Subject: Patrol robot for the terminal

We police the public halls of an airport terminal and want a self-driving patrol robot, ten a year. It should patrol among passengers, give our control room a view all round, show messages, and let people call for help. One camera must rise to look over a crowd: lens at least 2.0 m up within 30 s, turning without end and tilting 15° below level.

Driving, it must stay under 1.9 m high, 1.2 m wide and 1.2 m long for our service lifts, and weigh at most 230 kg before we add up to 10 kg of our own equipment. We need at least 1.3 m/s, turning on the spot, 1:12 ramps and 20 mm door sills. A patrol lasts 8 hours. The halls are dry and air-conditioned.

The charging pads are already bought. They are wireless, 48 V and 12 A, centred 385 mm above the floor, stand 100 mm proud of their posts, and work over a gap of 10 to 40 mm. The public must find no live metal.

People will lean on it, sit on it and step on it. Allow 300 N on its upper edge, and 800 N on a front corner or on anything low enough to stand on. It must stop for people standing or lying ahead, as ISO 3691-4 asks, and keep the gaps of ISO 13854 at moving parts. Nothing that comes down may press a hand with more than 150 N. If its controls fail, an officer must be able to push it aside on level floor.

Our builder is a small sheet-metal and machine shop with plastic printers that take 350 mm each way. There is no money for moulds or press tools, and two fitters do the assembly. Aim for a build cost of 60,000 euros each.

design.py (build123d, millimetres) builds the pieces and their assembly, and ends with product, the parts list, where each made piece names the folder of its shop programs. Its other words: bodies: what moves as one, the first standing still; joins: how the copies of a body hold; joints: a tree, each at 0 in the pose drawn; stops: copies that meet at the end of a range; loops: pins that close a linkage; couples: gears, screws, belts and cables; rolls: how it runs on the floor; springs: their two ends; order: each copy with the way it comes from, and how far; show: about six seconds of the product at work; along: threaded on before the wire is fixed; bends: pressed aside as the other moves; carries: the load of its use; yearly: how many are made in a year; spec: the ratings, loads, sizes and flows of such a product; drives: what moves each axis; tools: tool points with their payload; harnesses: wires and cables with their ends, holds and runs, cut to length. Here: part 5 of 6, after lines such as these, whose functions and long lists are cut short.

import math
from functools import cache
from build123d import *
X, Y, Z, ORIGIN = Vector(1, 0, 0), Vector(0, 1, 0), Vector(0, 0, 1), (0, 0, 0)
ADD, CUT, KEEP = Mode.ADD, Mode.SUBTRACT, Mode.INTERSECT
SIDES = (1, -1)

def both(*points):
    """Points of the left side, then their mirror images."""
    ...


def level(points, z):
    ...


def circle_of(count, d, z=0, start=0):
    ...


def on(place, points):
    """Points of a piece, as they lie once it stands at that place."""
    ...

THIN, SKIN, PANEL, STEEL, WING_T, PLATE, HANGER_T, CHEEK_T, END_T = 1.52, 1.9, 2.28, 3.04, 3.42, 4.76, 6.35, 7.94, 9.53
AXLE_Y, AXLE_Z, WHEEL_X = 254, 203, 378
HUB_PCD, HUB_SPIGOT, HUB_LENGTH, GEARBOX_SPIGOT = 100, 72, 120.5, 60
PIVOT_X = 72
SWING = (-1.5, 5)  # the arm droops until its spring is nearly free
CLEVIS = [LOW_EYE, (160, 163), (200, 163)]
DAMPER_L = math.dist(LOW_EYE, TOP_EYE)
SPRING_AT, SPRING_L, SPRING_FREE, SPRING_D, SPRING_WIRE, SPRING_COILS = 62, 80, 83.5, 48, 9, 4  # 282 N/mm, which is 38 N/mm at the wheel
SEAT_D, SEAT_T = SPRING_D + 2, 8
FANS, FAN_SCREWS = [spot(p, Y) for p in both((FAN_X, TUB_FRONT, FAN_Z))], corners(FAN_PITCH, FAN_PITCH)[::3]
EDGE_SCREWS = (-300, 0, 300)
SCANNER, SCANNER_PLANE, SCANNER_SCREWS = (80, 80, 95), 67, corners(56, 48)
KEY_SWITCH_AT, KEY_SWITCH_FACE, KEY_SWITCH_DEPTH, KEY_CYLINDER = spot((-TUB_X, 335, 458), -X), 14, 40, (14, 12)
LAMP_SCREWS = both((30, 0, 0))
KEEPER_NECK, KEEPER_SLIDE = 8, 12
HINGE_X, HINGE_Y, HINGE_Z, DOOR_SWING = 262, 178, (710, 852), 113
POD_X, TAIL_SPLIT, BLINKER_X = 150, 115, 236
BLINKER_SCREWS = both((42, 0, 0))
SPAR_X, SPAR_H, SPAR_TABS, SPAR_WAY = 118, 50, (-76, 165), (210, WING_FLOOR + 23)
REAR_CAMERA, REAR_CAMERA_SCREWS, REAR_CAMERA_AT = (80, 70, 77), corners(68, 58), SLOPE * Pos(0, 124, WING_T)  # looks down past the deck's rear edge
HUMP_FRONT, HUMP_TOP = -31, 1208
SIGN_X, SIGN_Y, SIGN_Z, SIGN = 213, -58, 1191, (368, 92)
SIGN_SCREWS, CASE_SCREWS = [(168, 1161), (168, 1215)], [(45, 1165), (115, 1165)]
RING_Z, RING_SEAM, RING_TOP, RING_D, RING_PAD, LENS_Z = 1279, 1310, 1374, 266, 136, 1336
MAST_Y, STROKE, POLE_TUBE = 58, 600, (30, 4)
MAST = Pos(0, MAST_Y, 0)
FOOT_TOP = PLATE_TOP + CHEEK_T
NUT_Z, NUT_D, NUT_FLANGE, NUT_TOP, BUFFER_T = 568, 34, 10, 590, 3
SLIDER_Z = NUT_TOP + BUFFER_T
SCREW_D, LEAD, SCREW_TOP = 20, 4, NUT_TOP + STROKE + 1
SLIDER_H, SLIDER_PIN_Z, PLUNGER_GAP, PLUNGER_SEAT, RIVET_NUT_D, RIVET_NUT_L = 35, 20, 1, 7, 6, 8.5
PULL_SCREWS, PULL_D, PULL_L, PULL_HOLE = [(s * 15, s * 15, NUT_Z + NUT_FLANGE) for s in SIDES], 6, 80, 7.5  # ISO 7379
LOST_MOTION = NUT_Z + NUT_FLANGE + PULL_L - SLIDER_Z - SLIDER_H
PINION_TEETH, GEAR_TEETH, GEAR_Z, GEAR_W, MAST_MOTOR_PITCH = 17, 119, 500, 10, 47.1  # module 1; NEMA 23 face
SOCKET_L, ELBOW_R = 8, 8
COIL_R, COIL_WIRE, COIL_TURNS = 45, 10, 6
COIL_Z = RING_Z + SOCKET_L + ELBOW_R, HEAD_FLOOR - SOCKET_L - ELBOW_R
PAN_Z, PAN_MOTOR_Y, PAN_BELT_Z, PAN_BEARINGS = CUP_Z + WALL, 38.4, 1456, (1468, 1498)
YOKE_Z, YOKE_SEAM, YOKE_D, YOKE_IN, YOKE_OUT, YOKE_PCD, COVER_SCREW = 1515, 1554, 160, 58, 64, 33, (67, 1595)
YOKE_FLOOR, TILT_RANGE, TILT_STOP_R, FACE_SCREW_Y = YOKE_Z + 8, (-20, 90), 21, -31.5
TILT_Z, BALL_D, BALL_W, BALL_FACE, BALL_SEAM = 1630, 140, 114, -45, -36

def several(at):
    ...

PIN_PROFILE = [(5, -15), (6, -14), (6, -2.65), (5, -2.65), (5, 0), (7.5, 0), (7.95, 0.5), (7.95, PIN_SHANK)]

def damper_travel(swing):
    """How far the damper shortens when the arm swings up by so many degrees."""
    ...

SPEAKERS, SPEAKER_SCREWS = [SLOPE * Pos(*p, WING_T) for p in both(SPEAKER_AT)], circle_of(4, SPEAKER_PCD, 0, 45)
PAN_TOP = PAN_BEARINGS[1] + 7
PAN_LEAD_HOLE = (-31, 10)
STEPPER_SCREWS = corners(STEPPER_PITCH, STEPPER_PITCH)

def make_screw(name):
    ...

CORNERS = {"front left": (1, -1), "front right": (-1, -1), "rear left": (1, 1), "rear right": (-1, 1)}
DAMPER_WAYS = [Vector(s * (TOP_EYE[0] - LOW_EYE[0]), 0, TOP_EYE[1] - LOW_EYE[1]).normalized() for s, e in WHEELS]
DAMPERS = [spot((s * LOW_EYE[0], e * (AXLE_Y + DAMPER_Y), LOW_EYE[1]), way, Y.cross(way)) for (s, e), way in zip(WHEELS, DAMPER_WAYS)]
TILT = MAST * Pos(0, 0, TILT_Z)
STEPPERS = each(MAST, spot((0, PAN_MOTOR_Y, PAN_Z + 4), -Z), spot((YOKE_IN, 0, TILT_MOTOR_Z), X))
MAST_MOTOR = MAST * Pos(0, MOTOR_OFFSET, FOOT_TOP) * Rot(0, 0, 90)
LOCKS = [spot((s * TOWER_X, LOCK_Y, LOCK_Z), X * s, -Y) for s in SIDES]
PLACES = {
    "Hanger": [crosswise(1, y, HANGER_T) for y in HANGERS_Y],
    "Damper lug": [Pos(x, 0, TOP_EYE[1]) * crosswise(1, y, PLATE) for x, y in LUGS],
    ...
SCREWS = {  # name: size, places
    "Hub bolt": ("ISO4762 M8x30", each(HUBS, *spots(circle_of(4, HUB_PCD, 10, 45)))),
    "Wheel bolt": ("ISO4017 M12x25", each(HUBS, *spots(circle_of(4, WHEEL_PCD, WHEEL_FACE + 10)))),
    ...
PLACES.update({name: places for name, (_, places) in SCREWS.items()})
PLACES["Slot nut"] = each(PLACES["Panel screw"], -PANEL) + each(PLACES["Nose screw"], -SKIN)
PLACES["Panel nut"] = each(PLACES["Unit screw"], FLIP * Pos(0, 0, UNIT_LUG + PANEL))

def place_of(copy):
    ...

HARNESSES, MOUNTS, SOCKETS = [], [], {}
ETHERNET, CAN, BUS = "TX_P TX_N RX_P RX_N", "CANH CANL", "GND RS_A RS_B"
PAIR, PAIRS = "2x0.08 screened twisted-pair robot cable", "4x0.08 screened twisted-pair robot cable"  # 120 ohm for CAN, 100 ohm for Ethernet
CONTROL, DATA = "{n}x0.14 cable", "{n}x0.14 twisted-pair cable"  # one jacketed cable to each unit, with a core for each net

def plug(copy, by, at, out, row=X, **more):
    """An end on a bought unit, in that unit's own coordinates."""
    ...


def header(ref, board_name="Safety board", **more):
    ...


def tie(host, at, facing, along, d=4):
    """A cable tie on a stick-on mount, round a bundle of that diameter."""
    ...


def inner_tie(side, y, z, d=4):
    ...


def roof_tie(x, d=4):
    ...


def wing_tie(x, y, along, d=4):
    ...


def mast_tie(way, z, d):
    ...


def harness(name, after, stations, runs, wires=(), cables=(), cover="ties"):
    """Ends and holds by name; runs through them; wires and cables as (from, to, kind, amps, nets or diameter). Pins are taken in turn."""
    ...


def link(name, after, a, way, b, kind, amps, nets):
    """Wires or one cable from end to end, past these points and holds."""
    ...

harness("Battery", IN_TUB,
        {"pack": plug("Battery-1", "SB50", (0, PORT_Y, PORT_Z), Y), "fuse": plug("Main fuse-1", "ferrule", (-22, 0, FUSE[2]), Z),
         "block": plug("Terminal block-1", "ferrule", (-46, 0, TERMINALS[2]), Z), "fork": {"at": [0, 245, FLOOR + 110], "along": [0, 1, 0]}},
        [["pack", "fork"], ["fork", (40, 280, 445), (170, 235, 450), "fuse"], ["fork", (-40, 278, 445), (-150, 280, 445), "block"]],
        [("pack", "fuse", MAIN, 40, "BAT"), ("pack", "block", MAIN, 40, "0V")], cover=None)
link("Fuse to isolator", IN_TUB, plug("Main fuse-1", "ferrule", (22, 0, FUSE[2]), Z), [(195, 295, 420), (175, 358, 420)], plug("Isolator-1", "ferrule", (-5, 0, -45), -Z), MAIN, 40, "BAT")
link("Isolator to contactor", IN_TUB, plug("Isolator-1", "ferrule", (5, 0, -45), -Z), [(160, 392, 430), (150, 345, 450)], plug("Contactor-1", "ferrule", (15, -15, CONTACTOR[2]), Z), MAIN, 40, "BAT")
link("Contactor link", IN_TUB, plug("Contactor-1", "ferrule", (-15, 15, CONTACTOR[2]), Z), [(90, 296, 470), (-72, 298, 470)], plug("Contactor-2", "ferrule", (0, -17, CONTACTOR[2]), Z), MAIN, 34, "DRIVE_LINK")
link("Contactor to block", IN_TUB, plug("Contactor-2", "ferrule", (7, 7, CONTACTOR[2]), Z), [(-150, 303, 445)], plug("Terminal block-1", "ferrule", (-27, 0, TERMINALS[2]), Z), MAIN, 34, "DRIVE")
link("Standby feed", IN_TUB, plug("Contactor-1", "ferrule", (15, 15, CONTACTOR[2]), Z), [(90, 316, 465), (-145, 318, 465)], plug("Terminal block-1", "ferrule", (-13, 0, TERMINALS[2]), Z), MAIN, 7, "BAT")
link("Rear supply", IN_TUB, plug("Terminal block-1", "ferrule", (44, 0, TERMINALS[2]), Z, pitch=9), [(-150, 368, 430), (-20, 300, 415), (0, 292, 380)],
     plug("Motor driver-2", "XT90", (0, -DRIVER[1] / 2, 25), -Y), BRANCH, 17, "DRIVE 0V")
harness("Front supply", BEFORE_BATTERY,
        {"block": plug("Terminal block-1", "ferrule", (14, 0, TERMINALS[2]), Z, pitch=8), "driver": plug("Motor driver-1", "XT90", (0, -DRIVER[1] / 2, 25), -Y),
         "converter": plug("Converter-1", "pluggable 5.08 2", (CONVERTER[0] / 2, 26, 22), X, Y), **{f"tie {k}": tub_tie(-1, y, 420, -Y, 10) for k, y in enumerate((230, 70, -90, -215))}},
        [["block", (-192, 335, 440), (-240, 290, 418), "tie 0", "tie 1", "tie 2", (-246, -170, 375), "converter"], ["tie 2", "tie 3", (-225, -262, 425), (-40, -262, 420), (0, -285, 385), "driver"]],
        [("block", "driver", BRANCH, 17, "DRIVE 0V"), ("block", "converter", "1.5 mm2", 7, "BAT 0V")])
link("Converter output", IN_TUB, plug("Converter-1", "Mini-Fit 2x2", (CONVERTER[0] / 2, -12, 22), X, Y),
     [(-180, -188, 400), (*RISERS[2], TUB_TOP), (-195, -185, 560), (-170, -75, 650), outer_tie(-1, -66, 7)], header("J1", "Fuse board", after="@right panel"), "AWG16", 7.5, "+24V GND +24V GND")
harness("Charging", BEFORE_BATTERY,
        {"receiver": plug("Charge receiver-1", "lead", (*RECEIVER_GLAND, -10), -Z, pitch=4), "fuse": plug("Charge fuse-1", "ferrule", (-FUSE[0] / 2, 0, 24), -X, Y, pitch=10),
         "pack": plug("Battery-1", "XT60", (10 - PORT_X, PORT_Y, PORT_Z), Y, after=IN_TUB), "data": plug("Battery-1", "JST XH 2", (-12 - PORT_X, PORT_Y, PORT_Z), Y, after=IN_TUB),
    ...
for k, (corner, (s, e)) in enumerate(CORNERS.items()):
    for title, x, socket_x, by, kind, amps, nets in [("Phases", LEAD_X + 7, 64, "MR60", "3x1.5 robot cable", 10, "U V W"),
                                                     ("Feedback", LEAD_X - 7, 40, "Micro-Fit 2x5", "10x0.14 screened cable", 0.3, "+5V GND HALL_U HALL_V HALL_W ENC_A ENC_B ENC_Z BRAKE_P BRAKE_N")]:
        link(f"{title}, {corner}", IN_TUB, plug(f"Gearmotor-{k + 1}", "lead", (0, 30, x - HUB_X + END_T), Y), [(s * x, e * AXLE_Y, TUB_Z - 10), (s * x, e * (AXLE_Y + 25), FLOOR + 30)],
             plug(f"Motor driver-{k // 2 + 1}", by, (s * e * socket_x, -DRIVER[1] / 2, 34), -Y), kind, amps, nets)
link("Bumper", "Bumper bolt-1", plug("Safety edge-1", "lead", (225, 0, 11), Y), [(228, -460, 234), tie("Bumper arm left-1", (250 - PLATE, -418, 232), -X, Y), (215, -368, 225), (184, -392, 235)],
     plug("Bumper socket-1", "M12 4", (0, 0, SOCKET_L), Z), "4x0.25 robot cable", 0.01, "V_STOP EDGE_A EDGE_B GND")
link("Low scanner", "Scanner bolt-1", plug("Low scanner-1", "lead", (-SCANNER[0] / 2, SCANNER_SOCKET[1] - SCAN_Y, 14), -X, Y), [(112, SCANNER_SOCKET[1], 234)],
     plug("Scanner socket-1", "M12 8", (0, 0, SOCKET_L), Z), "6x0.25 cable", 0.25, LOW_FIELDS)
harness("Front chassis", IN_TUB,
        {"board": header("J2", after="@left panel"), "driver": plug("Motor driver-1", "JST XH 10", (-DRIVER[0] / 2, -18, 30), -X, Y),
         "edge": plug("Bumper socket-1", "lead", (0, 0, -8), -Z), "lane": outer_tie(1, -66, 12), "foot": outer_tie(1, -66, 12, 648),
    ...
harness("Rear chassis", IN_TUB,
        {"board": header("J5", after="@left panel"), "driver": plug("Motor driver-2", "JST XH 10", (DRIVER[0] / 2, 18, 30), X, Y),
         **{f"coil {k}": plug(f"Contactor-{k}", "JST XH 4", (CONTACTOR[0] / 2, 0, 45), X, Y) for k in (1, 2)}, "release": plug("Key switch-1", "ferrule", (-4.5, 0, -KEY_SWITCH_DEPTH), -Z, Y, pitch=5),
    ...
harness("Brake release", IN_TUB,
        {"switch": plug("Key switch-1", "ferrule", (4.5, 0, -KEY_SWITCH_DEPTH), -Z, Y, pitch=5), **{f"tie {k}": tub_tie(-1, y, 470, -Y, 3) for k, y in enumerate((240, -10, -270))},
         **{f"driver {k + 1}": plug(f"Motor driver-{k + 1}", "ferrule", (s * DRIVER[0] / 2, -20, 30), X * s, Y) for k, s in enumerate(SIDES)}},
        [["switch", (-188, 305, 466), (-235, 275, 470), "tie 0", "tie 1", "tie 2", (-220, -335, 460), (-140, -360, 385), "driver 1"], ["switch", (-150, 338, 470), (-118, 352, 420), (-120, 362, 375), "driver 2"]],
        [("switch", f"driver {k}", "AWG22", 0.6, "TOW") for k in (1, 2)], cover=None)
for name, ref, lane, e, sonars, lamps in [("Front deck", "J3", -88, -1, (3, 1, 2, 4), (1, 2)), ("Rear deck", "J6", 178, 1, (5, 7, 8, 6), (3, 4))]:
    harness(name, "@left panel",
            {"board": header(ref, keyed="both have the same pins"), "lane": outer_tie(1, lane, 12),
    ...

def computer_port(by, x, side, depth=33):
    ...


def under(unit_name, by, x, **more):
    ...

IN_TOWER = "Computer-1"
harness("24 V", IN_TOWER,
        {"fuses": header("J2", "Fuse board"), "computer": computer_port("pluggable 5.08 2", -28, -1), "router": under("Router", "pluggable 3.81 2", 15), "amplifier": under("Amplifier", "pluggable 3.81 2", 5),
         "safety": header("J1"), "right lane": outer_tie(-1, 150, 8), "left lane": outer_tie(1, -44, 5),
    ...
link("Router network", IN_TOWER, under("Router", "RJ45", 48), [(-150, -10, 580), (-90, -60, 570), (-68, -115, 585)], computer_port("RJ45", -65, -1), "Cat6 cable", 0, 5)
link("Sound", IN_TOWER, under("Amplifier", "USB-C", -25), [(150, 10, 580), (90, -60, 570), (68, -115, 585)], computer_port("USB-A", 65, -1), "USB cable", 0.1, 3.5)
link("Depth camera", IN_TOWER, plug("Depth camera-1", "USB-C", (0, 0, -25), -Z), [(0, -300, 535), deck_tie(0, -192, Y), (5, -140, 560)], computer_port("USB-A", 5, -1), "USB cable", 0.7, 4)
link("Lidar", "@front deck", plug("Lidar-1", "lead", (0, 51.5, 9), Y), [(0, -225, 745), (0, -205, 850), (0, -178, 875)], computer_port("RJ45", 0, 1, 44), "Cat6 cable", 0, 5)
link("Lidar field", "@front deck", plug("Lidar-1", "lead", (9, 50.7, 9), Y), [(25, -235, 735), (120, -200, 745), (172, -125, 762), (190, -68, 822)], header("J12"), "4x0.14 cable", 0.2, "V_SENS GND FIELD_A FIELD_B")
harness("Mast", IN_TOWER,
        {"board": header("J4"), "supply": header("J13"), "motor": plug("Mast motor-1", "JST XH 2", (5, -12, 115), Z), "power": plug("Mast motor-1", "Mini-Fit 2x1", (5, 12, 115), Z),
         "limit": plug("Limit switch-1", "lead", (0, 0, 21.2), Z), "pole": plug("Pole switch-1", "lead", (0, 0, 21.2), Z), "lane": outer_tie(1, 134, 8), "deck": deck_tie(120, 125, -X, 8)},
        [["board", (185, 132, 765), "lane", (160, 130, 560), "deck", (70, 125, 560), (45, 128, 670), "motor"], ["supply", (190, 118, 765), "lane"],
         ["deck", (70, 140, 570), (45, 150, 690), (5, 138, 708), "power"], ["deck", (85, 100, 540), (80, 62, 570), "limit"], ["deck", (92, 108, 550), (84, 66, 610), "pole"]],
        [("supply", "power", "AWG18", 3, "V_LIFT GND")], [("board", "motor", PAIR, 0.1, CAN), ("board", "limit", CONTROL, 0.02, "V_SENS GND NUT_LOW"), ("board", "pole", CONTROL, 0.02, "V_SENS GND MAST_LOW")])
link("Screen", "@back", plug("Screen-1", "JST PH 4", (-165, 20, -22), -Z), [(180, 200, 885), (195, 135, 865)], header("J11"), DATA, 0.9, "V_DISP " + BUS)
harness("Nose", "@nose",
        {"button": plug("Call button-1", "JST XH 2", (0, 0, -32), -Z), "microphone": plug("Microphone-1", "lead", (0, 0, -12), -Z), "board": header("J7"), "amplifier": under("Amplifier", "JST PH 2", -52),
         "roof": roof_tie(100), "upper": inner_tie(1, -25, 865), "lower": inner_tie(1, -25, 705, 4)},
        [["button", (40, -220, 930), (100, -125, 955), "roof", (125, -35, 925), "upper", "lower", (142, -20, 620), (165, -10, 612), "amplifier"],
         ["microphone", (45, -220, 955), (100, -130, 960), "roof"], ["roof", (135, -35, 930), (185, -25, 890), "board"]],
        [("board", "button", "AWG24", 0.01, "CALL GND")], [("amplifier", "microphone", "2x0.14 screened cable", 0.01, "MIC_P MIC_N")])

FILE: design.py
# In the wing and hump
harness("Wing", "Grille screw-1",
        {"board": header("J10", after="@wing"), "amplifier": under("Amplifier", "JST XH 4", 45, after="@wing"), "upper": inner_tie(1, 90, 865, 9), "lower": inner_tie(1, 90, 680, 9),
         "fork": {"at": [105, 90, 935], "along": [0, 0, 1]}, "entry": wing_tie(75, 172, Y, 12), "across": wing_tie(-20, SPAR_WAY[0], -X, 8),
         "camera": plug("Rear camera-1", "lead", (20, -REAR_CAMERA[1] / 2, 14), -Y),
         **{key: station for k, s in enumerate(SIDES) for key, station in {
             f"rear {s}": wing_tie(s * 195, 180, X * s, 8), f"pod {s}": wing_tie(s * BLINKER_X, 100, -Y, 7), f"blinker {s}": plug(f"Blinker-{k + 1}", "JST XH 2", ORIGIN, -Z), f"flood {s}": plug(f"Flood lamp-{k + 1}", "JST PH 2", ORIGIN, -Z),
             f"speaker {s}": plug(f"Speaker-{k + 1}", "JST XH 2", (0, -36, 35), -Y)}.items()}},
        [["board", (185, 80, 885), (140, 88, 905), "fork", (85, 110, 995), "entry", (45, 208, 1003), "across"], ["amplifier", (165, 90, 615), (142, 90, 620), "lower", "upper", "fork"],
         ["entry", (60, 225, 1008), (28, 272, 1018), "camera"],
         *([start, (s * 98, *SPAR_WAY), (s * SPAR_X, *SPAR_WAY), (s * 150, 192, 1010), f"rear {s}", (s * 232, 160, 1002), f"pod {s}"] for s, start in zip(SIDES, ("entry", "across"))),
         *([f"rear {s}", (s * 232, 220, 1020), f"speaker {s}"] for s in SIDES),
         *([f"pod {s}", (s * BLINKER_X, 50, z), f"{lamp} {s}"] for s in SIDES for lamp, z in (("blinker", 1045), ("flood", 1008)))],
        cables=[cable for s, side in zip(SIDES, "LR") for cable in [("board", f"blinker {s}", CONTROL, 0.2, f"V_LAMP BLINK_{side}"), ("board", f"flood {s}", CONTROL, 0.15, "V_LAMP FLOOD"),
                                                                    ("amplifier", f"speaker {s}", "2x0.25 cable", 1.6, f"SPK_{side}P SPK_{side}N")]] + [("board", "camera", CONTROL, 0.55, "V_SENS GND REAR_A REAR_B")])
for k, (s, y) in enumerate(zip(SIDES, (70, 95))):
    link(f"Aerial {k + 1}", "@wing", plug(f"Dome aerial-{k + 1}", "SMA", (0, 0, -14), -Z),
         [(s * 215, 335, 1080), (s * SPAR_X, 290, 1072), (s * 30 - 55, 225, 1040), wing_tie(s * 15 - 80, 165, -Y, 3), (s * 15 - 85, y + 25, 965), inner_tie(-1, y, 865, 3), inner_tie(-1, y, 680, 3), (-140, y, 615), (-165, y, 603)],
         under("Router", "SMA", 45 - y), "coax cable", 0, 2.8)
harness("Hump", "@hump",
        {"board": header("J9"), "stop": plug("Stop button-1", "ferrule", (0, 0, -36), -Z, pitch=5), "sign": plug("Sign-1", "lead", (0, -SIGN[1] / 2, -11), -Y), "limit": plug("Limit switch-2", "lead", (0, 0, 21.2), Z),
         "spar": tie("Wing spar-1", (SPAR_X - PLATE / 2, 10, 1020), -X, Y, 8), "mast": mast_tie(Y, 1070, 8)},
        [["board", (185, 25, 885), (140, 0, 910), (100, -30, 960), (102, -28, 1002), "spar", (90, 72, 1025), (15, 100, 1030), "mast", (0, 110, 1100), "stop"],
         ["mast", (-35, 95, 1115), (-85, 68, 1155), "limit"], ["spar", (90, 38, 1040), (40, -10, 1055), (0, -40, 1085), "sign"]],
        cables=[("board", "stop", CONTROL, 0.02, "PARKED STOP_A STOP_B GND"), ("board", "sign", DATA, 0.5, "V_DISP " + BUS), ("board", "limit", CONTROL, 0.02, "V_SENS GND MAST_HIGH")])


# Up the neck
def round_mast(radius, angle, z):
    return tuple(Vector(0, MAST_Y, z) + X.rotate(Axis.Z, angle) * radius)


for name, s, cameras in [("Left cameras", 1, {2: -30, 3: 20, 4: 65}), ("Right cameras", -1, {1: 245, 6: 200, 5: 155})]:
    harness(name, "@camera ring",
            {"mast": mast_tie(X * s, 1090, 7), "roof": roof_tie(s * 58, 7), **{f"camera {n}": plug(f"Ring camera-{n}", "micro USB", ORIGIN, -Z) for n in cameras},
             **{f"port {n}": computer_port("USB-A", s * (36 + 21 * k), 1, 44) for k, n in enumerate(cameras)}},
            [["mast", (s * 55, 45, 1020), (s * 60, 20, 965), (s * 58, -25, 945), "roof"],
             *([f"camera {n}", round_mast(74, 60 * n - 150, 1322), round_mast(68, 60 * n - 150, RING_Z), round_mast(41, angle, HUMP_TOP), round_mast(41, angle, 1165), "mast"] for n, angle in cameras.items()),
             *(["roof", (s * (47 + 10 * k), -135, 930), f"port {n}"] for k, n in enumerate(cameras))],
            cables=[(f"camera {n}", f"port {n}", "USB cable", 0.2, 3.2) for n in cameras])
HEAD_POWER, HEAD_CAN = "V_HEAD GND V_STEP GND", "HEAD_CANH HEAD_CANL"
harness("Coil feed", "@camera ring",
        {"socket": plug("Coil socket-1", "lead", (0, 0, -8), -Z, pitch=1.2), "board": header("J8"), "network": computer_port("RJ45", 0, 1, 14), "can": computer_port("JST PH 2", -26, 1, 14),
         "mast": mast_tie(-Y, 1130, 6), "roof": roof_tie(15, 6)},
        [["socket", (0, 20, HUMP_TOP), "mast", (45, 0, 1030), (58, -15, 985), (40, -25, 940), "roof", (3, -116, 925), "network"], ["roof", (-20, -116, 925), "can"],
         ["roof", (50, -35, 920), (140, 0, 900), (182, 3, 885), "board"]],
        cables=[("board", "socket", CONTROL, 0.7, HEAD_POWER), ("can", "socket", PAIR, 0.05, HEAD_CAN), ("network", "socket", "4x0.14 screened twisted-pair cable", 0.02, ETHERNET)])
link("Drive bus", IN_TOWER, computer_port("JST XH 3", 28, 1, 14), [(32, -114, 880), (60, -70, 895), (140, -8, 897), (180, 12, 885)], header("J14"), "3x0.14 screened twisted-pair cable", 0.05, CAN + " GND")

# In the head: Ethernet and CAN stay in screened pairs, and the other wires are twisted
PAN_NETS, TILT_NETS = (" ".join(f"{axis}_{coil}" for coil in ("1A", "1B", "2A", "2B", "ANGLE")) + " GND +5V" for axis in ("PAN", "TILT"))
IN_HEAD = "Slip ring screw-1"
harness("Head feed", IN_HEAD, {"socket": plug("Coil socket-2", "lead", (0, 0, -8), -Z, pitch=1.2), "board": header("J1", "Head board")},
        [["socket", round_mast(42, -95, 1412), round_mast(34, 180, 1414), round_mast(36, 125, 1416), "board"]],
        [("socket", "board", "AWG26", 0.7, HEAD_POWER)], [("socket", "board", PAIR, 0.05, HEAD_CAN), ("socket", "board", PAIRS, 0.02, ETHERNET)], cover="twisted")
harness("Slip ring", IN_HEAD, {"stator": plug("Slip ring-1", "lead", (0, 10, -12), Y, pitch=0.7), "board": header("J3", "Head board")}, [["stator", round_mast(38, 75, 1428), "board"]],
        [("stator", "board", "AWG28 PTFE", 0.67, f"{TILT_NETS} V_HEAD GND")], [("stator", "board", PAIRS, 0.02, ETHERNET)], cover="twisted")
harness("Pan motor", IN_HEAD,
        {"board": header("J2", "Head board"), "motor": plug("Stepper-1", "JST GH 7", (-14, 0, -24), -X, Y, after="@pan drive"), "index": plug("Index sensor-1", "JST GH 3", (0, 6, 20), Y, after="@pan drive")},
        [["board", *on(MAST, [(-18, 55, 1432), (-30, 15, 1440), (*PAN_LEAD_HOLE, PAN_Z + 2), (-32, 25, 1490)]), "motor"], ["board", *on(MAST, [(-26, 52, 1432), (-34, 12, 1440), (-32, 7, PAN_Z + 2), (-26, 2, 1488)]), "index"]],
        [("board", "motor", "AWG28 PTFE", 0.67, PAN_NETS), ("board", "index", "AWG28 PTFE", 0.01, "+5V GND PAN_INDEX")], cover="twisted")
harness("Yoke", "Tilt pulley-1",
        {"rotor": plug("Slip ring rotor-1", "lead", (0, 0, 14), Z, pitch=0.6), "motor": plug("Stepper-2", "JST GH 7", (-14, 0, -24), -X, Y, fitted_in_place=True),
         "camera": plug("Zoom block-1", "JST GH 6", (-8, -8, -62), -Z, fitted_in_place=True),
         "floor": {**tie("Yoke-1", (-30, MAST_Y, YOKE_FLOOR), Z, -X), "after": "Yoke screw-1"}, "cheek": tie("Yoke-1", (-YOKE_OUT, MAST_Y, 1585), -X, Z, 3)},
        [["rotor", *on(MAST, [(0, 0, YOKE_Z), (-10, 0, 1531)]), "floor", *on(MAST, [(-62, 0, 1538), (-68, 0, 1560)]), "cheek",
          *on(TILT, [(-74, 0, -12), (-62, 0, 0), (-45, 0, 0), (-30, 25, 2), (-18, 42, 8)]), "camera"], ["floor", *on(MAST, [(-45, -20, 1535), (15, -38, 1539)]), "motor"]],
        [("rotor", "motor", "AWG30 PTFE", 0.67, TILT_NETS), ("rotor", "camera", "AWG30 PTFE", 0.2, "V_HEAD GND")], [("rotor", "camera", PAIRS, 0.02, ETHERNET)], cover="twisted")
link("Camera lamp", "Zoom screw-1", plug("Camera lamp-1", "lead", (0, 0, -12), -Z), on(TILT, [(0, -5, -26)]), plug("Zoom block-1", "JST GH 2", (0, -20, -40), -Y), "AWG28 PTFE", 0.05, "V_IR GND")

PLACES["Tie mount"] = [place for _, place in MOUNTS]


def with_sockets(name, case):
    with BuildPart() as unit:
        add(case)
        add(list(SOCKETS[name].values()), mode=CUT)
    return unit.part


def placed(name, piece=None):
    piece = make_screw(SCREWS[name][0]) if piece is None else with_sockets(name, piece) if name in SOCKETS else piece
    return [place * piece for place in PLACES[name]]


# ---------------------------------------------------------------- pieces

WHITE, BLACK = "white paint", "black paint"
MADE = [  # material, finish, pieces
    ("mild steel S235", BLACK, "Tub, Front wall, Tail wall, Tail cover, Hanger, Keel, Damper lug, Front box, Bumper beam, Bumper arm left, Bumper arm right, Toe guard left, Toe guard right, "
                               "Guard rib, Tub gusset, Scanner bracket, Battery stop, Arm cheek, Arm end, Pivot boss"),
    ("PC", "black plastic", "Side flap"),
    ("foam", "black rubber", "Strap pad"),
    ("mild steel S235", "zinc steel", "Clevis plate, Eye spacer, Clevis spacer, Wing spacer, Battery strap"),
    ("steel C45", "zinc steel", "Pivot pin"),
    ("steel C45", "blackened steel", "Coupling, Inner spacer, Outer spacer, Mast gear, Mast pinion, Gear spacer"),
    ("alloy steel 42CrMo4", "blackened steel", "Axle"),
    ("spring steel", "#172340 paint", "Road spring"),
    ("phosphor bronze", "bronze", "Pivot bush, Screw steady"),
    ("aluminium 5052-H32", WHITE, "Deck front, Deck rib, Deck rear, Deck hatch, Nose, Visor, Tower left, Tower right, Tower back, Door, Door stop, Wing floor, Wing spar, Wing rib"),
    ("aluminium 5052-H32", BLACK, "Deck plate"),
    ("aluminium 5052-H32", "#33363b paint", "Skirt"),
    ("aluminium 5052-H32", "aluminium", "Roof plate, Side panel, Front panel, Head plate, Slip ring bracket"),
    ("aluminium 6063-T6", "aluminium", "Post, Mast tube"),
    ("aluminium 6061-T6", "aluminium", "Mast foot, Mast block, Head flange, Pillar, Pan base, Pan spindle"),
    ("aluminium 6061-T6", "dark grey anodised aluminium", "Pole"),
    ("aluminium 6061-T6", "black anodised aluminium", "Hub housing"),
    ("stainless steel 303", "stainless steel", "Drive trunnion, Cable trunnion, Eye sleeve"),
    ("acetal (POM)", "black plastic", "Mast slider, Mast guide"),
    ("rubber EPDM", "black rubber", "Box pad, Mast buffer"),
    ("PETG", WHITE, "Depth housing, Lidar stand, Crown, Pod left, Pod right, Tail left, Tail right, Tail bridge, Hump, Sign case left, Sign case right, Neck, Ring base, Ring cover, Collar, Cup"),
    ("PA12", BLACK, "Yoke, Yoke cover, Ball, Ball face"),
    ("acrylic", "clear", "Camera window, Lens window"),
    ("acrylic", "black plastic", "Sensor window, Tail window, Brow plate"),
]
PITCH = {2.5: 0.45, 3: 0.5, 4: 0.7, 5: 0.8, 6: 1, 8: 1.25, 10: 1.5, 12: 1.75}


def tapped(points, d, depth, pitch=None):
    return [{"male": False, "d": d, "pitch": pitch or PITCH[d], "from": list(p), "to": [p[0], p[1], p[2] + depth]} for p in several(points)]


def threaded(d, pitch, z0, z1):
    return [{"male": True, "d": d, "pitch": pitch, "from": [0, 0, z0], "to": [0, 0, z1]}]


def unit(name, grams, finish="black plastic", threads=(), **more):
    return {"bought": name, "grams": grams, "finish": finish, **({"threads": threads} if threads else {}), **more}


def panel_nut(d, pitch):
    return unit(f"panel nut M{d} x {pitch}", d // 5, "nickel", tapped(ORIGIN, d, 4, pitch), material="brass C360")


GEARMOTOR = "brushless motor 48 V 400 W 3000 rpm, geared 40:1 in its case, with spring brake 1.3 N m 24 V 7 W, Hall sensors and 1024-line encoder"
DAMPER = "oil damper, 175 mm between bushed eyes, with threaded body and inner stops"
KEY_SWITCH = "key switch 22 mm, two maintained positions, key withdrawn at 0 only, 1 NC + 1 NO, 24 V 3 A"
MAST_SERVO = "brushless servo motor 24 V 60 W 3150 rpm with CAN driver, brake and encoder"
LEAD_SCREW = "lead screw Tr20x4 with machined ends and square-flanged bronze nut"
STEPPER = "stepper motor NEMA 11, 0.06 N m, 0.67 A, with absolute encoder"
SLIP_RING = "capsule slip ring, 14 ways, 2 A, for 100 Mbit Ethernet"
COILED_LEAD = "coiled PUR cable, 70 to 750 long, four power cores and three screened pairs, with two moulded push-pull elbow plugs"
HINGE, LOCK = "concealed gooseneck friction hinge, two M4 fixing holes in each leaf", "quarter-turn cam lock, 16 x 13 double-D, with detents"
HUB_BEARING, SCREW_BEARING = "sealed ball bearing 6206-2RS, 30 x 62 x 16", "angular-contact ball bearing 7001, 12 x 28 x 8"
BOUGHT = {
    "Gearmotor": unit(GEARMOTOR, 4000, BLACK, tapped(circle_of(4, HUB_PCD, 0, 45), 8, -14)),
    "Gearmotor shaft": unit(GEARMOTOR, 170, "steel"),
    "Hub bearing inner": unit(HUB_BEARING, 70, "steel"),
    "Hub bearing outer": unit(HUB_BEARING, 130, "steel"),
    "Hub circlip": unit("circlip DIN 472 62 x 2", 11, "blackened steel", material="spring steel", flexible=True),
    "Hub seal": unit("radial lip seal 40 x 62 x 7", 15, "black rubber", material="rubber NBR"),
    "Locknut": unit("self-locking shaft nut KM6, M30 x 1.5", 43, "steel", tapped(ORIGIN, 30, 7, 1.5)),
    "Drive key": unit("parallel key DIN 6885 A 6 x 6 x 25", 7, "steel"),
    "Rim": unit("alloy rim 8 x 5, four holes on 100", 2100, "aluminium", material="aluminium A356"),
    "Hub cap": unit("snap-in centre cap for a 60 bore", 11, material="ABS"),
    "Tyre": unit("tubeless tyre 16 x 6.5-8", 3900, "black rubber", material="rubber NR"),
    "Damper body": unit(DAMPER, 170, BLACK, threaded(28, 1.5, 156, 130)),
    "Damper rod": unit(DAMPER, 120, "chrome"),
    "Bump rubber": unit("clip-on bump stop for a 10 rod, 22 high", 7, "black rubber", material="rubber NR"),
    "Spring collar": unit("spring preload ring M28 x 1.5", 29, "aluminium", tapped(ORIGIN, 28, SEAT_T, 1.5)),
    "Floor grommet": unit("grommet for a 40 hole in 3 sheet", 5, "black rubber", material="rubber EPDM"),
    "Bumper socket": unit("panel socket M12, 4 pins, with leads, rear mounting M16", 15, "nickel", threaded(16, 1.5, 0, SOCKET_L)),
    "Bumper socket nut": panel_nut(16, 1.5),
    "Scanner socket": unit("panel socket M12, 8 pins, with leads, rear mounting M16", 15, "nickel", threaded(16, 1.5, 0, SOCKET_L)),
    "Scanner socket nut": panel_nut(16, 1.5),
    "Plate foot": unit("nylon foot 20 x 30 with steel stud M6 x 10", 15, threads=threaded(6, PITCH[6], 0, -10)),
    "Lifting eye": unit("lifting eye bolt DIN 580 M8, 140 kg", 55, "zinc steel", threaded(8, PITCH[8], 0, -13)),
    "Riser grommet": unit("grommet for a 40 hole in 5 plate", 6, "black rubber", material="rubber EPDM"),
    "Spar grommet": unit("grommet for a 22 hole in 5 plate", 3, "black rubber", material="rubber EPDM"),
    "Roof edging": unit("grommet strip for 5 plate, 480 long", 10, "black rubber", material="rubber EPDM"),
    "Wing edging": unit("grommet strip for 3.5 sheet, 480 long", 9, "black rubber", material="rubber EPDM"),
    "Beam plug": unit("ribbed end plug for 40 x 30 x 2 tube", 7, material="LDPE"),
    "Tyre valve": unit("snap-in tyre valve TR412 with its cap", 9, "black rubber", material="rubber EPDM"),
    "Neck nut": unit("knurled blind rivet nut M4, flush head", 1, "zinc steel", tapped((0, 0, -RIVET_NUT_L), 4, RIVET_NUT_L)),
    "Tower keeper": unit("slotted shoulder screw M5 x 6, shoulder 8 x 2.1, head 13", 4, "stainless steel", threaded(5, PITCH[5], 0, -6)),
    "Pan circlip": unit("circlip DIN 471 20 x 1.2", 1, "blackened steel", material="spring steel", flexible=True),
    "Tilt circlip": unit("circlip DIN 471 12 x 1", 0.5, "blackened steel", material="spring steel", flexible=True),
    "Tie mount": unit("self-adhesive cable tie mount 19 x 19", 1, material="PA6"),
    "Safety edge": unit("pressure-sensitive safety edge, 720 long, two normally closed circuits, on its rail", 520, "black rubber",
                        [{"male": False, "d": 5, "pitch": PITCH[5], "from": [x, 0, -4], "to": [x, -8, -4]} for x in EDGE_SCREWS]),
    "Battery": unit("LiFePO4 battery pack 48 V 60 Ah with BMS protection, thermistor, coulomb counter, isolated RS-485, and 20 A charging port with CAN", 31000, "#27354a paint"),
    "Charge receiver": unit("inductive charging receiver for 48 V LiFePO4, 12 A, air gap 10 to 40 mm, 30 mm off centre, reporting coupling and current on CAN", 1500),
    "Charge fuse": unit("fuse 15 A 58 V in its holder", 90),
    "Motor driver": unit("dual brushless motor driver 48 V, 2 x 25 A peak, with inrush limiter, CAN, two-channel STO, safe direction, speed and torque limit inputs, stall output, and brake outputs with their own 24 V input and a 24 V release input", 800, "aluminium"),
    "Converter": unit("DC-DC converter 48 V to 24 V 15 A, common minus", 750, "aluminium"),
    "Main fuse": unit("fuse 50 A 58 V in its holder", 90),
    "Contactor": unit("DC contactor 100 A with mirror contact, coil 24 V 4 W with varistor", 420),
    "Terminal block": unit("distribution block with fuses of 30, 30 and 10 A", 260, "grey plastic"),
    "Isolator": unit("battery isolator switch 48 V 100 A, keyed for a 22.3 hole", 130, threads=threaded(22, 1.5, 0, -14)),
    "Isolator nut": panel_nut(22, 1.5),
    "Key switch": unit(KEY_SWITCH, 70, "chrome", threaded(22, 1.5, 0, -14)),
    "Key cylinder": unit(KEY_SWITCH, 14, "chrome"),
    "Key switch nut": panel_nut(22, 1.5),
    "Slot nut": unit("T-slot nut M5 for slot 8, with spring ball", 10, "zinc steel", tapped((0, 0, -0.6), 5, -7.4)),
    "Computer": unit("fanless navigation and video computer 24 V 60 W with inertial unit, two CAN, eight USB and three Ethernet ports", 2100, BLACK),
    "Amplifier": unit("intercom and siren amplifier 24 V, 2 x 20 W, with echo cancelling", 420, BLACK),
    "Router": unit("4G and Wi-Fi router 24 V 8 W", 400, "dark grey paint"),
    "Sonar": unit("ultrasonic range sensor M18, 24 V, RS-485", 25, threads=threaded(18, 1, 0, -26)),
    "Sonar nut": panel_nut(18, 1),
    "Corner lamp": unit("LED marker lamp, red, 24 V 1.5 W", 40, "#e8332a plastic", tapped(LAMP_SCREWS, 4, 8)),
    "Depth camera": unit("stereo depth camera, USB 5 V", 75, threads=tapped(both((22.5, 0, -25)), 3, 6)),
    "Lidar": unit("safety laser scanner, one plane, 24 V 4 W, with two OSSD outputs and Ethernet", 830, threads=tapped(both((30, 0, 0)), 4, 8)),
    "Low scanner": unit("safety laser scanner, 270 degrees, 60 ms, 24 V 6 W, two protective fields with two OSSD outputs each", 500, threads=tapped(SCANNER_SCREWS, 5, 9)),
    "Rear camera": unit("safety 3D time-of-flight camera, 68 x 58 degrees, protective range 2 m, 24 V 13 W, with two OSSD outputs", 520, threads=tapped(REAR_CAMERA_SCREWS, 4, 8)),
    "Call button": unit("push button 22 mm, 24 V 1 A", 45, "stainless steel", threaded(22, 1.5, 0, -32)),
    "Call button nut": panel_nut(22, 1.5),
    "Stop button": unit("emergency stop button 22 mm, latching, two positive-opening contacts, 24 V 3 A", 60, "#c0281e plastic", threaded(22, 1.5, 0, -36)),
    "Stop button nut": panel_nut(22, 1.5),
    "Microphone": unit("electret microphone in an ABS boot", 6, material="ABS"),
    "Screen": unit("message display 16 inch, 24 V 20 W, RS-485", 1300, "#3a3a38 plastic"),
    "Sign": unit("LED text display, 64 x 16 dots, 24 V 12 W, RS-485", 380, "#3a3a38 plastic", tapped(both(*[(x, z - SIGN_Z, -14) for x, z in SIGN_SCREWS]), 4, 8)),
    "Blinker": unit("LED warning lamp, two rows, 24 V 4 W", 90, "#9a9890 plastic", tapped(BLINKER_SCREWS, 4, 7)),
    "Flood lamp": unit("LED lamp, one row, white, 24 V 3 W", 55, "#cfc6b4 plastic", tapped(BLINKER_SCREWS, 4, 7)),
    "Speaker": unit("loudspeaker 100 mm, 8 ohm 20 W", 520, threads=tapped(SPEAKER_SCREWS, 4, 7)),
    "Fan": unit("fan 60 mm 24 V 2 W", 60, threads=tapped(FAN_SCREWS, 4, 10)),
    "Fan filter": unit("filter cassette 60 mm with clip-on grid and washable pad", 10, material="ABS"),
    "Dome aerial": unit("dome antenna for 4G and Wi-Fi, SMA", 300, "white plastic", threaded(16, 1.5, 0, -14)),
    "Aerial nut": panel_nut(16, 1.5),
    "Ring camera": unit("camera module with 2.8 mm lens, USB 5 V", 22, threads=tapped(both((12, 0, 0)), 3, 6)),
    "Hinge base": unit(HINGE, 30, "stainless steel"),
    "Hinge arm": unit(HINGE, 50, "stainless steel"),
    "Lock barrel": unit(LOCK, 15, "chrome", threaded(16, 1.5, 0, -12)),
    "Lock plug": unit(LOCK, 10, "chrome", tapped((0, 0, -13.9), 5, 9.9)),
    "Lock cam": unit("cranked tongue for a cam lock", 10, "zinc steel"),
    "Lock nut": panel_nut(16, 1.5),
    "Door knob": unit("knob 18 mm, M4", 15, "stainless steel", tapped(ORIGIN, 4, 9)),
    "Mast motor": unit(MAST_SERVO, 980, BLACK),
    "Mast rotor": unit(MAST_SERVO, 17, "steel"),
    "Lead screw": unit(LEAD_SCREW, 1350, "steel", threaded(10, 1.5, GEAR_Z + 0.3, GEAR_Z - 13) + tapped((0, 0, SCREW_TOP), 6, -14)),
    "Lead nut": unit(LEAD_SCREW, 175, "bronze", tapped(PULL_SCREWS, 5, -NUT_FLANGE)),
    "Pull screw": unit("shoulder screw ISO 7379 6 x 80, M5", 21, "blackened steel", threaded(5, PITCH[5], 0, -9.5)),
    "Slider plunger": unit("press-in spring plunger 6 x 7 with POM ball, 6 to 12 N over 1.6", 0.3, material="acetal (POM)"),
    "Screw bearing inner": unit(SCREW_BEARING, 7, "steel"),
    "Screw bearing outer": unit(SCREW_BEARING, 14, "steel"),
    "Gear key": unit("parallel key DIN 6885 A 4 x 4 x 8", 1, "steel"),
    "Wiper": unit("rod wiper seal 30 x 38 x 5", 2, "black rubber", material="rubber NBR"),
    "Limit switch": unit("inductive proximity sensor M8, 24 V, PNP, 2 mm range on all metals, with locknut", 15, "nickel", threaded(8, 1, 0, -2.8)),
    "Pole switch": unit("magnetic proximity sensor M8, 24 V, PNP, 4 mm range on a 6 x 3 magnet, with locknut", 15, "nickel", threaded(8, 1, 0, -2.8)),
    "Index sensor": unit("Hall proximity sensor M8, 5 V, open collector, with locknut", 14, "nickel", threaded(8, 1, 0, -5)),
    "Coiled lead": unit(COILED_LEAD, 190, "black rubber", material="TPU"),
    "Lead elbow": unit(COILED_LEAD, 12),
    "Coil socket": unit("push-pull panel socket, 10 pins, with leads, rear mounting M16", 12, "nickel", threaded(16, 1, 0, SOCKET_L)),
    "Coil socket nut": panel_nut(16, 1),
    "Slip ring": unit(SLIP_RING, 15),
    "Slip ring rotor": unit(SLIP_RING, 5),
    "Stepper": unit(STEPPER, 120, BLACK, tapped(STEPPER_SCREWS, 2.5, -5)),
    "Stepper shaft": unit(STEPPER, 4, "steel"),
    "Motor pulley": unit("timing pulley GT2, 16 teeth, D-bore 5", 2, "aluminium"),
    "Pan pulley": unit("timing pulley GT2, 60 teeth, bore 20", 25, "aluminium", [{"male": False, "d": 3, "pitch": PITCH[3], "from": [0, -15, 7], "to": [0, -10, 7]}]),
    "Tilt pulley": unit("timing pulley GT2, 40 teeth, D-bore 12", 10, "aluminium"),
    "Pan belt": unit("timing belt GT2 x 6, 158 long", 2, "black rubber", material="rubber CR"),
    "Tilt belt": unit("timing belt GT2 x 6, 240 long", 3, "black rubber", material="rubber CR"),
    "Zoom block": unit("network zoom camera block, 10x, 24 V 3 W", 130),
    "Camera lamp": unit("infrared LED lamp 24 V 1 W with reflector", 10, "chrome"),
    **{name: {"bought": size} for size, names in {
        "CLINCH M3": ("Visor nut",), "CLINCH M4": ("Panel nut", "Flange nut"), "CLINCH M6": ("Tub nut", "Skirt nut", "Plate nut"), "CLINCH M5": ("Box nut", "Lip nut", "Tail nut", "Front deck nut", "Rear deck nut", "Hatch nut", "Tower nut"),
        "STANDOFF M3x10": ("Board standoff", "Screen standoff", "Head standoff"), "STUD M4x15": ("Floor stud", "Receiver stud"), "STUD M4x12": ("Tower stud", "Door stud"),
        "ISO2338 8x12": ("Post pin",), "ISO2338 4x8": ("Slider pin",), "MAGNET 6x3": ("Index magnet", "Pole magnet"),
        "ISO10511 M4": ("Floor nut", "Flap nut", "Receiver nut", "Hinge base nut", "Hinge arm nut"), "ISO4032 M4": ("Trunnion nut",), "ISO7040 M6": ("Cross nut",), "ISO7040 M8": ("Damper nut",), "ISO4032 M8": ("Eye nut",), "ISO7040 M10": ("Gear nut",),
        "BEARING 6804": ("Pan bearing inner", "Pan bearing outer"), "BEARING 6801": ("Tilt bearing inner", "Tilt bearing outer")}.items() for name in names},
    **{name: {"bought": size} for name, (size, _) in SCREWS.items()},
}
PIECES = {**{name: {"folder": name.lower().replace(" ", "_"), "material": material, "finish": finish} for material, finish, names in MADE for name in names.split(", ")},
          **{name: {"folder": name.lower().replace(" ", "_"), "material": "FR4", "finish": "green plastic"} for name in ("Safety board", "Fuse board", "Head board")}, **BOUGHT}
PIECES["Pivot pin"]["threads"] = threaded(12, 1.25, PIN_PROFILE[2][1], PIN_PROFILE[0][1])
PIECES["Arm cheek"]["threads"] = tapped((PIVOT_X, AXLE_Z, 0), 12, CHEEK_T, 1.25) + tapped(level(CLEVIS, 0), 8, CHEEK_T)
PIECES["Pivot boss"]["threads"] = tapped(ORIGIN, 12, HANGER_T, 1.25)

# ---------------------------------------------------------------- bodies, joins and joints


def every(names, share=0, of=1):
    """The copies of these pieces; with share and of, those of one corner or one side."""
    copies = []
    for name in names.split(", "):
        count = len(PLACES.get(name, [ORIGIN])) // of
        copies += [name] if name[-1].isdigit() else [f"{name}-{share * count + k + 1}" for k in range(count)]
    return copies


def joined(many, few, how):
    """Joins each copy of the first pieces to its share of the second."""
    many, few = every(many), every(few)
    return [[copy, few[k * len(few) // len(many)], how] for k, copy in enumerate(many)]


def mounts(host):
    return [copy for copy, (one, _) in zip(every("Tie mount"), MOUNTS) if one == host]


def hinge(name, on_body, at, axis, **more):
    return {"name": name, "type": "hinge", "on": on_body, "moves": name, "at": list(at), "axis": list(axis), **more}


ON_MAST = (0, MAST_Y, TILT_Z)
BODIES = {
    "frame": ["Tub-1"],
    "mast": every("Lead nut, Mast buffer-2, Pull screw"),
    "pole": every("Pole, Mast slider, Slider pin, Slider plunger, Pole magnet, Head flange, Head plate, Flange nut, Flange screw, Cross bolt, Cross nut, Pole screw, Pillar, Pillar screw, Lead elbow-2, Coil socket-2, Coil socket nut-2, Head board, Head standoff, Head board screw, "
                  "Slip ring bracket, Bracket screw, Slip ring, Slip ring screw, Collar, Cup, Pan base, Pan base screw, Pan bearing outer, Stepper-1, Pan motor screw, Pan belt, Index sensor"),
    "lead screw": every("Lead screw, Mast gear, Gear key, Gear spacer, Gear nut, Screw bearing inner, Screw steady, Steady screw"),
    "mast rotor": every("Mast rotor, Mast pinion"),
    "pan": every("Pan spindle, Pan bearing inner, Pan circlip, Pan pulley, Pulley screw, Slip ring rotor, Yoke, Index magnet, Yoke screw, Tilt stop screw, Yoke cover, Cover screw, Stepper-2, Tilt motor screw, Tilt bearing outer, Tilt belt") + mounts("Yoke-1"),
    "pan rotor": every("Stepper shaft-1, Motor pulley-1"),
    "tilt": every("Ball, Ball face, Face screw, Camera window, Zoom block, Zoom screw, Camera lamp, Drive trunnion, Cable trunnion, Trunnion screw, Trunnion nut, Tilt circlip, Tilt bearing inner, Tilt pulley"),
    "tilt rotor": every("Stepper shaft-2, Motor pulley-2"),
    "brake release": every("Key cylinder"),
}
JOINTS = [
    {"name": "mast", "type": "slide", "on": "frame", "moves": "mast", "at": [0, MAST_Y, NUT_TOP], "axis": [0, 0, 1], "range": [0, STROKE]},
    {"name": "pole", "type": "slide", "on": "mast", "moves": "pole", "at": [0, MAST_Y, SLIDER_Z], "axis": [0, 0, 1], "range": [0, LOST_MOTION]},
    hinge("lead screw", "frame", (0, MAST_Y, FOOT_TOP), Z),
    hinge("mast rotor", "frame", MAST_MOTOR.position, Z),
    hinge("pan", "pole", (0, MAST_Y, PAN_TOP), Z),
    hinge("pan rotor", "pole", STEPPERS[0].position, Z),
    hinge("tilt", "pan", ON_MAST, -X, range=list(TILT_RANGE)),
    hinge("tilt rotor", "pan", STEPPERS[1].position, -X),
    hinge("brake release", "frame", KEY_SWITCH_AT.position, X, range=[0, 90], holds_by=every("Key switch, Key cylinder")),
]
STOPS = [{"joint": "pole", "at": at, "between": ["Mast slider-1", copy]} for at, copy in [(0, "Mast buffer-2"), (LOST_MOTION, "Pull screw-1")]]
COUPLES = [
    {"follows": "lead screw", "drive": "mast", "ratio": -360 / LEAD, "between": ["Lead screw-1", "Lead nut-1"], "unit": True},
    {"follows": "mast rotor", "drive": "lead screw", "ratio": -GEAR_TEETH / PINION_TEETH, "between": ["Mast pinion-1", "Mast gear-1"]},
    {"follows": "pan rotor", "drive": "pan", "between": ["Motor pulley-1", "Pan pulley-1"], "belt": "Pan belt-1"},
    {"follows": "tilt rotor", "drive": "tilt", "between": ["Motor pulley-2", "Tilt pulley-1"], "belt": "Tilt belt-1"},
]
DRIVES = [
    {"joint": "mast", "by": ["Mast motor-1", "Mast rotor-1"], "rated": 400, "peak": 800, "speed": 30, "brake": True},
    {"joint": "pan", "by": ["Stepper-1", "Stepper shaft-1"], "rated": 0.18, "peak": 0.22, "speed": 100},
    {"joint": "tilt", "by": ["Stepper-2", "Stepper shaft-2"], "rated": 0.12, "peak": 0.15, "speed": 60},
]
LOOPS = []
SPRINGS = [{"copy": "Coiled lead-1", "from": ["frame", [0, MAST_Y - COIL_R, COIL_Z[0]]], "to": ["pole", [0, MAST_Y - COIL_R, COIL_Z[1]]]}]

for k, (corner, (s, e)) in enumerate(CORNERS.items()):
    arm, wheel, damper, piston = (f"{corner} {link}" for link in ("arm", "wheel", "damper", "piston"))
    low_eye, seat, collar, top_eye = on(DAMPERS[k], [(0, 0, z) for z in (0, SPRING_AT, SPRING_AT + SPRING_L, DAMPER_L)])
    BODIES[arm] = every("Arm end, Arm cheek, Pivot boss, Pivot pin, Gearmotor, Hub housing, Hub bolt, Hub bearing outer, Outer spacer, Hub circlip, Hub seal, Eye spacer, Clevis spacer, Clevis plate, Clevis screw, Clevis plug", k, 4) + every("Eye sleeve", k, 4)[:1]
    BODIES[wheel] = every("Axle, Hub bearing inner, Inner spacer, Locknut, Coupling, Drive key, Gearmotor shaft, Rim, Tyre, Tyre valve, Hub cap, Wheel bolt", k, 4)
    BODIES[damper], BODIES[piston] = every("Damper body, Spring collar, Road spring", k, 4), every("Damper rod, Bump rubber", k, 4)
    JOINTS += [hinge(arm, "frame", (s * PIVOT_X, e * AXLE_Y, AXLE_Z), -Y * s, range=list(SWING)),
               hinge(wheel, arm, (s * WHEEL_X, e * AXLE_Y, AXLE_Z), X),
               hinge(damper, "frame", top_eye, Y),
               {"name": piston, "type": "slide", "on": damper, "moves": piston, "at": seat, "axis": list(DAMPER_WAYS[k]), "range": [damper_travel(a) for a in SWING]}]
    LOOPS.append({"between": [piston, arm], "at": low_eye, "axis": [0, 1, 0]})
    SPRINGS.append({"copy": f"Road spring-{k + 1}", "from": [piston, seat], "to": [damper, collar]})
    DRIVES.append({"joint": wheel, "by": every("Gearmotor, Gearmotor shaft", k, 4), "rated": 45, "peak": 90, "speed": 432, "brake": True})  # the brakes give 0.50 g, just short of lifting the rear wheels
for k, (side, s) in enumerate(zip(("left", "right"), SIDES)):
    door, lock = f"{side} door", f"{side} lock"
    BODIES[door], BODIES[lock] = every("Door, Door stud, Hinge arm, Hinge arm nut, Lock barrel, Lock nut, Door knob, Knob screw", k, 2), every("Lock plug, Lock cam, Cam screw", k, 2)
    JOINTS += [hinge(door, "frame", (s * HINGE_X, HINGE_Y, HINGE_Z[0]), Z * s, range=[0, DOOR_SWING], after={lock: 90}, holds_by=every("Hinge base, Hinge arm", k, 2)[::2]),
               hinge(lock, door, LOCKS[k].position, -X, range=[0, 90], holds_by=every("Lock barrel, Lock plug", k, 2))]

# Every thread in metal that has no locking nut is set with medium thread locker.
JOINS = [
    # MAG fillet welds; an arm's cheeks are welded outside and in their slots, which are then dressed flush for the hub
    *joined("Front wall, Tail wall, Hanger, Damper lug, Battery stop, Tub gusset", "Tub", "weld"), *joined("Hanger", "Keel", "weld"), *joined("Arm cheek", "Arm end", "weld"), *joined("Pivot boss", "Arm cheek", "weld"),
    *joined("Bumper arm left, Bumper arm right, Toe guard left, Toe guard right, Guard rib", "Bumper beam", "weld"), *joined("Guard rib", "Toe guard left, Toe guard right", "weld"),
    # TIG stitch welds
    *joined("Wing spar, Wing rib", "Wing floor", "weld"), *joined("Wing spar", "Wing rib", "weld"), *joined("Deck rib", "Deck front", "weld"), *joined("Door stop", "Tower left, Tower right", "weld"),
    # clinched fasteners and pins
    *joined("Tub nut, Box nut, Skirt nut, Floor stud", "Tub", "press"), *joined("Lip nut, Receiver stud", "Front wall", "press"), *joined("Plate nut, Post pin", "Deck plate", "press"), *joined("Visor nut", "Nose", "press"),
    *joined("Neck nut", "Mast tube", "press"),  # these are upset behind the wall with a rivet tool
    *joined("Tail nut", "Tail cover", "press"), *joined("Mast slider, Slider pin", "Pole", "press"), *joined("Slider plunger, Pole magnet", "Mast slider", "press"),
    *joined("Front deck nut", "Deck front", "press"), *joined("Rear deck nut", "Deck rear", "press"), *joined("Hatch nut", "Deck hatch", "press"),
    *joined("Tower nut", "Tower left, Tower right, Tower back", "press"), *joined("Board standoff", "Side panel", "press"),
    *joined("Panel nut", "Side panel, Front panel", "press"), *joined("Screen standoff", "Tower back", "press"), *joined("Head standoff, Flange nut", "Head plate", "press"),
    *joined("Tower stud", "Tower left, Tower right", "press"), *joined("Door stud", "Door", "press"),  # their flush heads vanish under the paint
    # seats
    *[[bush, f"Hanger-{(3, 4, 3, 4, 1, 2, 1, 2)[k]}", "press"] for k, bush in enumerate(every("Pivot bush"))],
    *joined("Tyre", "Rim", "press"),  # the air presses the beads onto their seats
    *joined("Bump rubber", "Damper rod", "snap"), *joined("Hub cap", "Rim", "snap"), *joined("Tyre valve", "Rim", "snap"), *joined("Hub seal", "Hub housing", "press"), *joined("Hub circlip", "Hub housing", "snap"), *joined("Wiper", "Mast guide", "snap"),
    *joined("Hub bearing inner", "Axle", "press"),  # pressed against the inboard inner ring, through the inner spacer
    *joined("Pan bearing inner", "Pan spindle", "press"), *joined("Tilt bearing outer", "Yoke", "press"), *joined("Floor grommet", "Tub", "snap"), *joined("Riser grommet", "Deck plate", "snap"),
    *joined("Roof edging", "Roof plate", "snap"), *joined("Wing edging", "Wing floor", "snap"), *joined("Spar grommet", "Wing spar", "snap"), *joined("Beam plug", "Bumper beam", "press"),
    *joined("Lead elbow", "Coil socket", "press"),  # their latches are left off
    # retaining compound; keys and flats carry the torque
    *joined("Mast pinion", "Mast rotor", "glue"), *joined("Motor pulley", "Stepper shaft", "glue"), *joined("Pan bearing outer", "Pan base", "glue"),
    # bonded
    *joined("Index magnet", "Yoke", "glue"), *joined("Strap pad", "Battery strap", "glue"),
    *joined("Slip ring rotor", "Pan spindle", "glue"),  # soft silicone, which takes up run-out and pulls free for service
    *joined("Box pad", "Front box", "glue"), *joined("Depth housing, Brow plate", "Deck front", "glue"), *joined("Crown, Microphone", "Nose", "glue"),
    *joined("Sensor window", "Tower back, Sign case right", "glue"), *joined("Tail window", "Tail bridge", "glue"), *joined("Lens window", "Ring cover", "glue"), *joined("Mast buffer", "Mast block, Lead nut", "glue"),
    *joined("Camera window, Camera lamp", "Ball face", "glue"),
    *[[copy, host, "glue"] for copy, (host, _) in zip(every("Tie mount"), MOUNTS)],
]

# ---------------------------------------------------------------- order of assembly


def put(copies, way=None, travel=80):
    copies = copies if isinstance(copies, list) else [copies] if copies[0] == "@" else every(copies)
    return [{"put": copies, **({"from": list(way), "travel": travel} if way else {})}]


def fit(copies, travel=None, facing=1):
    """Steps that bring each copy in along its own axis."""
    steps = {}
    for copy in copies if isinstance(copies, list) else every(copies):
        name, way = copy.rsplit("-", 1)[0], tuple(round(v * facing, 6) + 0 for v in Plane(place_of(copy)).z_dir)
        far = travel or (float(SCREWS[name][0].split("x")[-1]) + 3 if name in SCREWS else 15)
        steps.setdefault((name, way), {"put": [], "from": list(way), "travel": far})["put"].append(copy)
    return list(steps.values())


def led_in(copies, *moves, **more):
    """A way in of several straight moves, from the place outward."""
    return [{"put": copies, "path": [list(move) for move in moves], **more}]


def group(name, steps):
    return [{"group": name, "steps": steps}]


def corner_steps(k, corner, s, e):
    out, mine = X * s, lambda names: every(names, k, 4)
    bearings, keys = [list(pair) for pair in zip(mine("Hub bearing inner"), mine("Hub bearing outer"))], mine("Drive key")
    return (group(f"{corner} hub", put(mine("Hub housing")) + put(bearings[0], out) + put(mine("Outer spacer"), out) + put(mine("Inner spacer"), out) + put(bearings[1], out)
                  + fit(mine("Hub circlip, Hub seal, Axle"), 110) + put(mine("Locknut"), -out, 90) + led_in(keys[:1], Y * s * 6, out * -70) + put(mine("Coupling"), -out))
            + group(f"{corner} motor", put(mine("Gearmotor, Gearmotor shaft")) + put(keys[1:], Y * s))
            + group(f"{corner} drive", put(mine("Arm end")) + put(mine("Arm cheek"), -out) + fit(mine("Pivot boss")) + put(f"@{corner} hub", out) + led_in([f"@{corner} motor"], out * -45, Z * 130) + fit(mine("Hub bolt"), 160))
            + put(f"@{corner} drive", out, 280) + fit(mine("Pivot pin"), 30)
            + group(f"{corner} strut", put(mine("Damper body, Damper rod")) + put(mine("Bump rubber"), Plane(DAMPERS[k]).x_dir, 30) + fit(mine("Road spring, Spring collar"), 140) + fit(mine("Eye sleeve"), 30))
            + put(f"@{corner} strut", -DAMPER_WAYS[k], 220) + fit(mine("Damper bolt"), 70) + fit(mine("Damper nut"))
            + put(mine("Eye spacer"), -Z, 40) + put(mine("Clevis spacer"), Y * e) + put(mine("Clevis plate"), Y * e) + fit(mine("Clevis screw, Clevis plug")))


def tower_side_steps(k, side, s):
    mine = lambda names: every(names, k, 2)
    hinges = [list(pair) for pair in zip(mine("Hinge base"), mine("Hinge arm"))]
    return (group(f"{side} door", put(mine("Door")) + fit(mine("Door stud"), facing=-1))
            + group(f"{side} side", put(f"Tower {side}") + put(mine("Door stop"), -X * s) + fit(every("Tower nut", k, 3)) + fit(mine("Tower stud"), facing=-1) + put(f"@{side} door", X * s)
                  + put(hinges[0], -X * s) + put(hinges[1], -X * s) + fit(mine("Hinge base nut, Hinge arm nut"))
                  + put(mine("Lock barrel, Lock plug"), X * s) + fit(mine("Lock nut")) + put(mine("Lock cam"), -X * s) + fit(mine("Cam screw, Door knob, Knob screw")))
            + led_in([f"@{side} side"], -Y * KEEPER_SLIDE, X * s * 260) + fit(every("Roof screw", k, 3)))  # driven through the open door


def pod_steps(k, side):
    return (group(f"{side} pod", put(f"Pod {side}") + fit(every("Blinker, Flood lamp", k, 2), 40) + fit(every("Blinker screw", k, 2)))
            + group(f"{side} tail", put(f"Tail {side}") + fit(f"Dome aerial-{k + 1}, Aerial nut-{k + 1}", 20)))


def panel_steps(k, side, board_name, unit_name):
    return group(f"{side} panel", put(f"Side panel-{k + 1}") + fit(every("Panel nut", k, 3) + mounts(f"Side panel-{k + 1}")) + fit(every("Board standoff", k, 2), facing=-1) + fit(f"{board_name}, {unit_name}") + fit(every("Board screw", k, 2) + every("Unit screw", k, 3)))


# Service: the doors open onto both boards, router and amplifier; with the sides unhooked, the nose draws off the computer, and each pod lifts off after four screws.
# All 48 V fuses lie behind the tail cover, and the fans' filters under the front box.
# For battery and drivers, sides, nose and tail bridge come off four lifting eyes; after eight bolts and three plugs the body is hoisted on a spreader, and set on its four feet.
# For a front wheel, front box and bumper come off; the bumper has four bolts and one plug.
# With the mast raised, the head lifts off whole after the coiled lead's plug and four screws in its underside; that bares the flange's cross bolt.
ORDER = (
    # chassis
    put("Tub") + fit("Tub nut, Box nut, Skirt nut") + fit("Floor stud", 30, -1) + put("Battery stop", Z, 200) + put("Tub gusset", -Z)
    + put("Front wall", -Y) + fit("Lip nut") + fit("Receiver stud", 30, -1) + put("Tail wall", Y) + put("Damper lug", -Z) + put("Hanger", -Z) + put("Keel", -Z) + fit("Pivot bush", facing=-1) + fit("Hanger screw")
    + fit(every("Floor grommet") + mounts("Tub-1") + mounts("Front wall-1") + mounts("Tail wall-1")) + put("Bumper socket, Scanner socket", Z) + fit("Bumper socket nut, Scanner socket nut")
    + [step for k, (corner, (s, e)) in enumerate(CORNERS.items()) for step in corner_steps(k, corner, s, e)]
    + group("bumper", put("Bumper beam") + put("Bumper arm left, Bumper arm right", Y) + put("Toe guard left, Toe guard right", -Z) + put("Guard rib", -Y) + fit("Beam plug", 30) + put("Safety edge", -Y) + fit("Edge screw", 50) + fit(mounts("Bumper arm left-1")))
    + group("low scanner", put("Scanner bracket") + fit("Low scanner, Scanner screw")) + put("@low scanner", -Z) + fit("Scanner bolt")
    + [step for k, (corner, (s, e)) in enumerate(CORNERS.items()) for step in group(f"{corner} wheel", put(f"Rim-{k + 1}") + fit(f"Tyre valve-{k + 1}", 50, -1) + put(f"Tyre-{k + 1}", X * s, 180)) + put(f"@{corner} wheel", X * s, 120)]
    + fit("Wheel bolt, Hub cap") + put("@bumper", -Y, 250) + fit("Bumper bolt")
    + put("Key switch, Key cylinder", -X) + fit("Key switch nut", 45) + fit("Charge receiver, Receiver nut", 20)
    + put("Motor driver, Converter, Main fuse, Charge fuse, Contactor, Terminal block", Z, 200) + fit("Floor nut, Fan, Fan filter, Fan screw") + fit("Isolator, Isolator nut", 50) + put("Battery", Z, 200)
    + [step for k in (1, 2) for step in group(f"strap {k}", put(f"Battery strap-{k}") + fit(f"Strap pad-{k}")) + put(f"@strap {k}", Z, 200)] + fit("Strap bolt")
    + put("Front box", -Y) + fit("Box screw, Lip screw") + put("Box pad", -Y)
    # mast and frame
    + group("mast screw", put("Lead screw, Lead nut") + put("Mast buffer-2", Z, 620) + put("Screw steady", Z) + fit("Steady screw"))
    + group("pole", put("Pole") + put("Mast slider", -Z) + fit("Slider pin, Slider plunger, Pole magnet"))
    + group("mast motor", put("Mast motor, Mast rotor") + put("Mast pinion", -Z))
    + group("mast", put("Mast block") + put("Screw bearing inner-1, Screw bearing outer-1", -Z) + put("Screw bearing inner-2, Screw bearing outer-2", -Z) + put("Mast foot", -Z) + fit("Block screw")
            + put("Mast buffer-1", Z) + put("@mast screw", Z, 100) + put("Gear spacer", -Z) + put("Gear key", Y) + put("Mast gear", -Z) + fit("Gear nut")
            + put("@mast motor", Z) + fit("Mast motor screw") + put("@pole", Z, 700) + fit("Pull screw", 70) + put("Mast tube", Z, 900) + fit("Tube screw") + put("Mast guide", Z, 100) + put("Wiper", Z) + fit("Limit switch-1, Pole switch, Neck nut"))
    + group("deck plate", put("Deck plate") + fit(every("Plate nut") + mounts("Deck plate-1")) + fit("Plate foot, Riser grommet, Post pin, Post, Post bolt") + put("@mast", Z) + fit("Foot bolt"))
    + group("tail cover", put("Tail cover") + fit("Tail nut")) + group("hatch", put("Deck hatch") + fit("Hatch nut"))
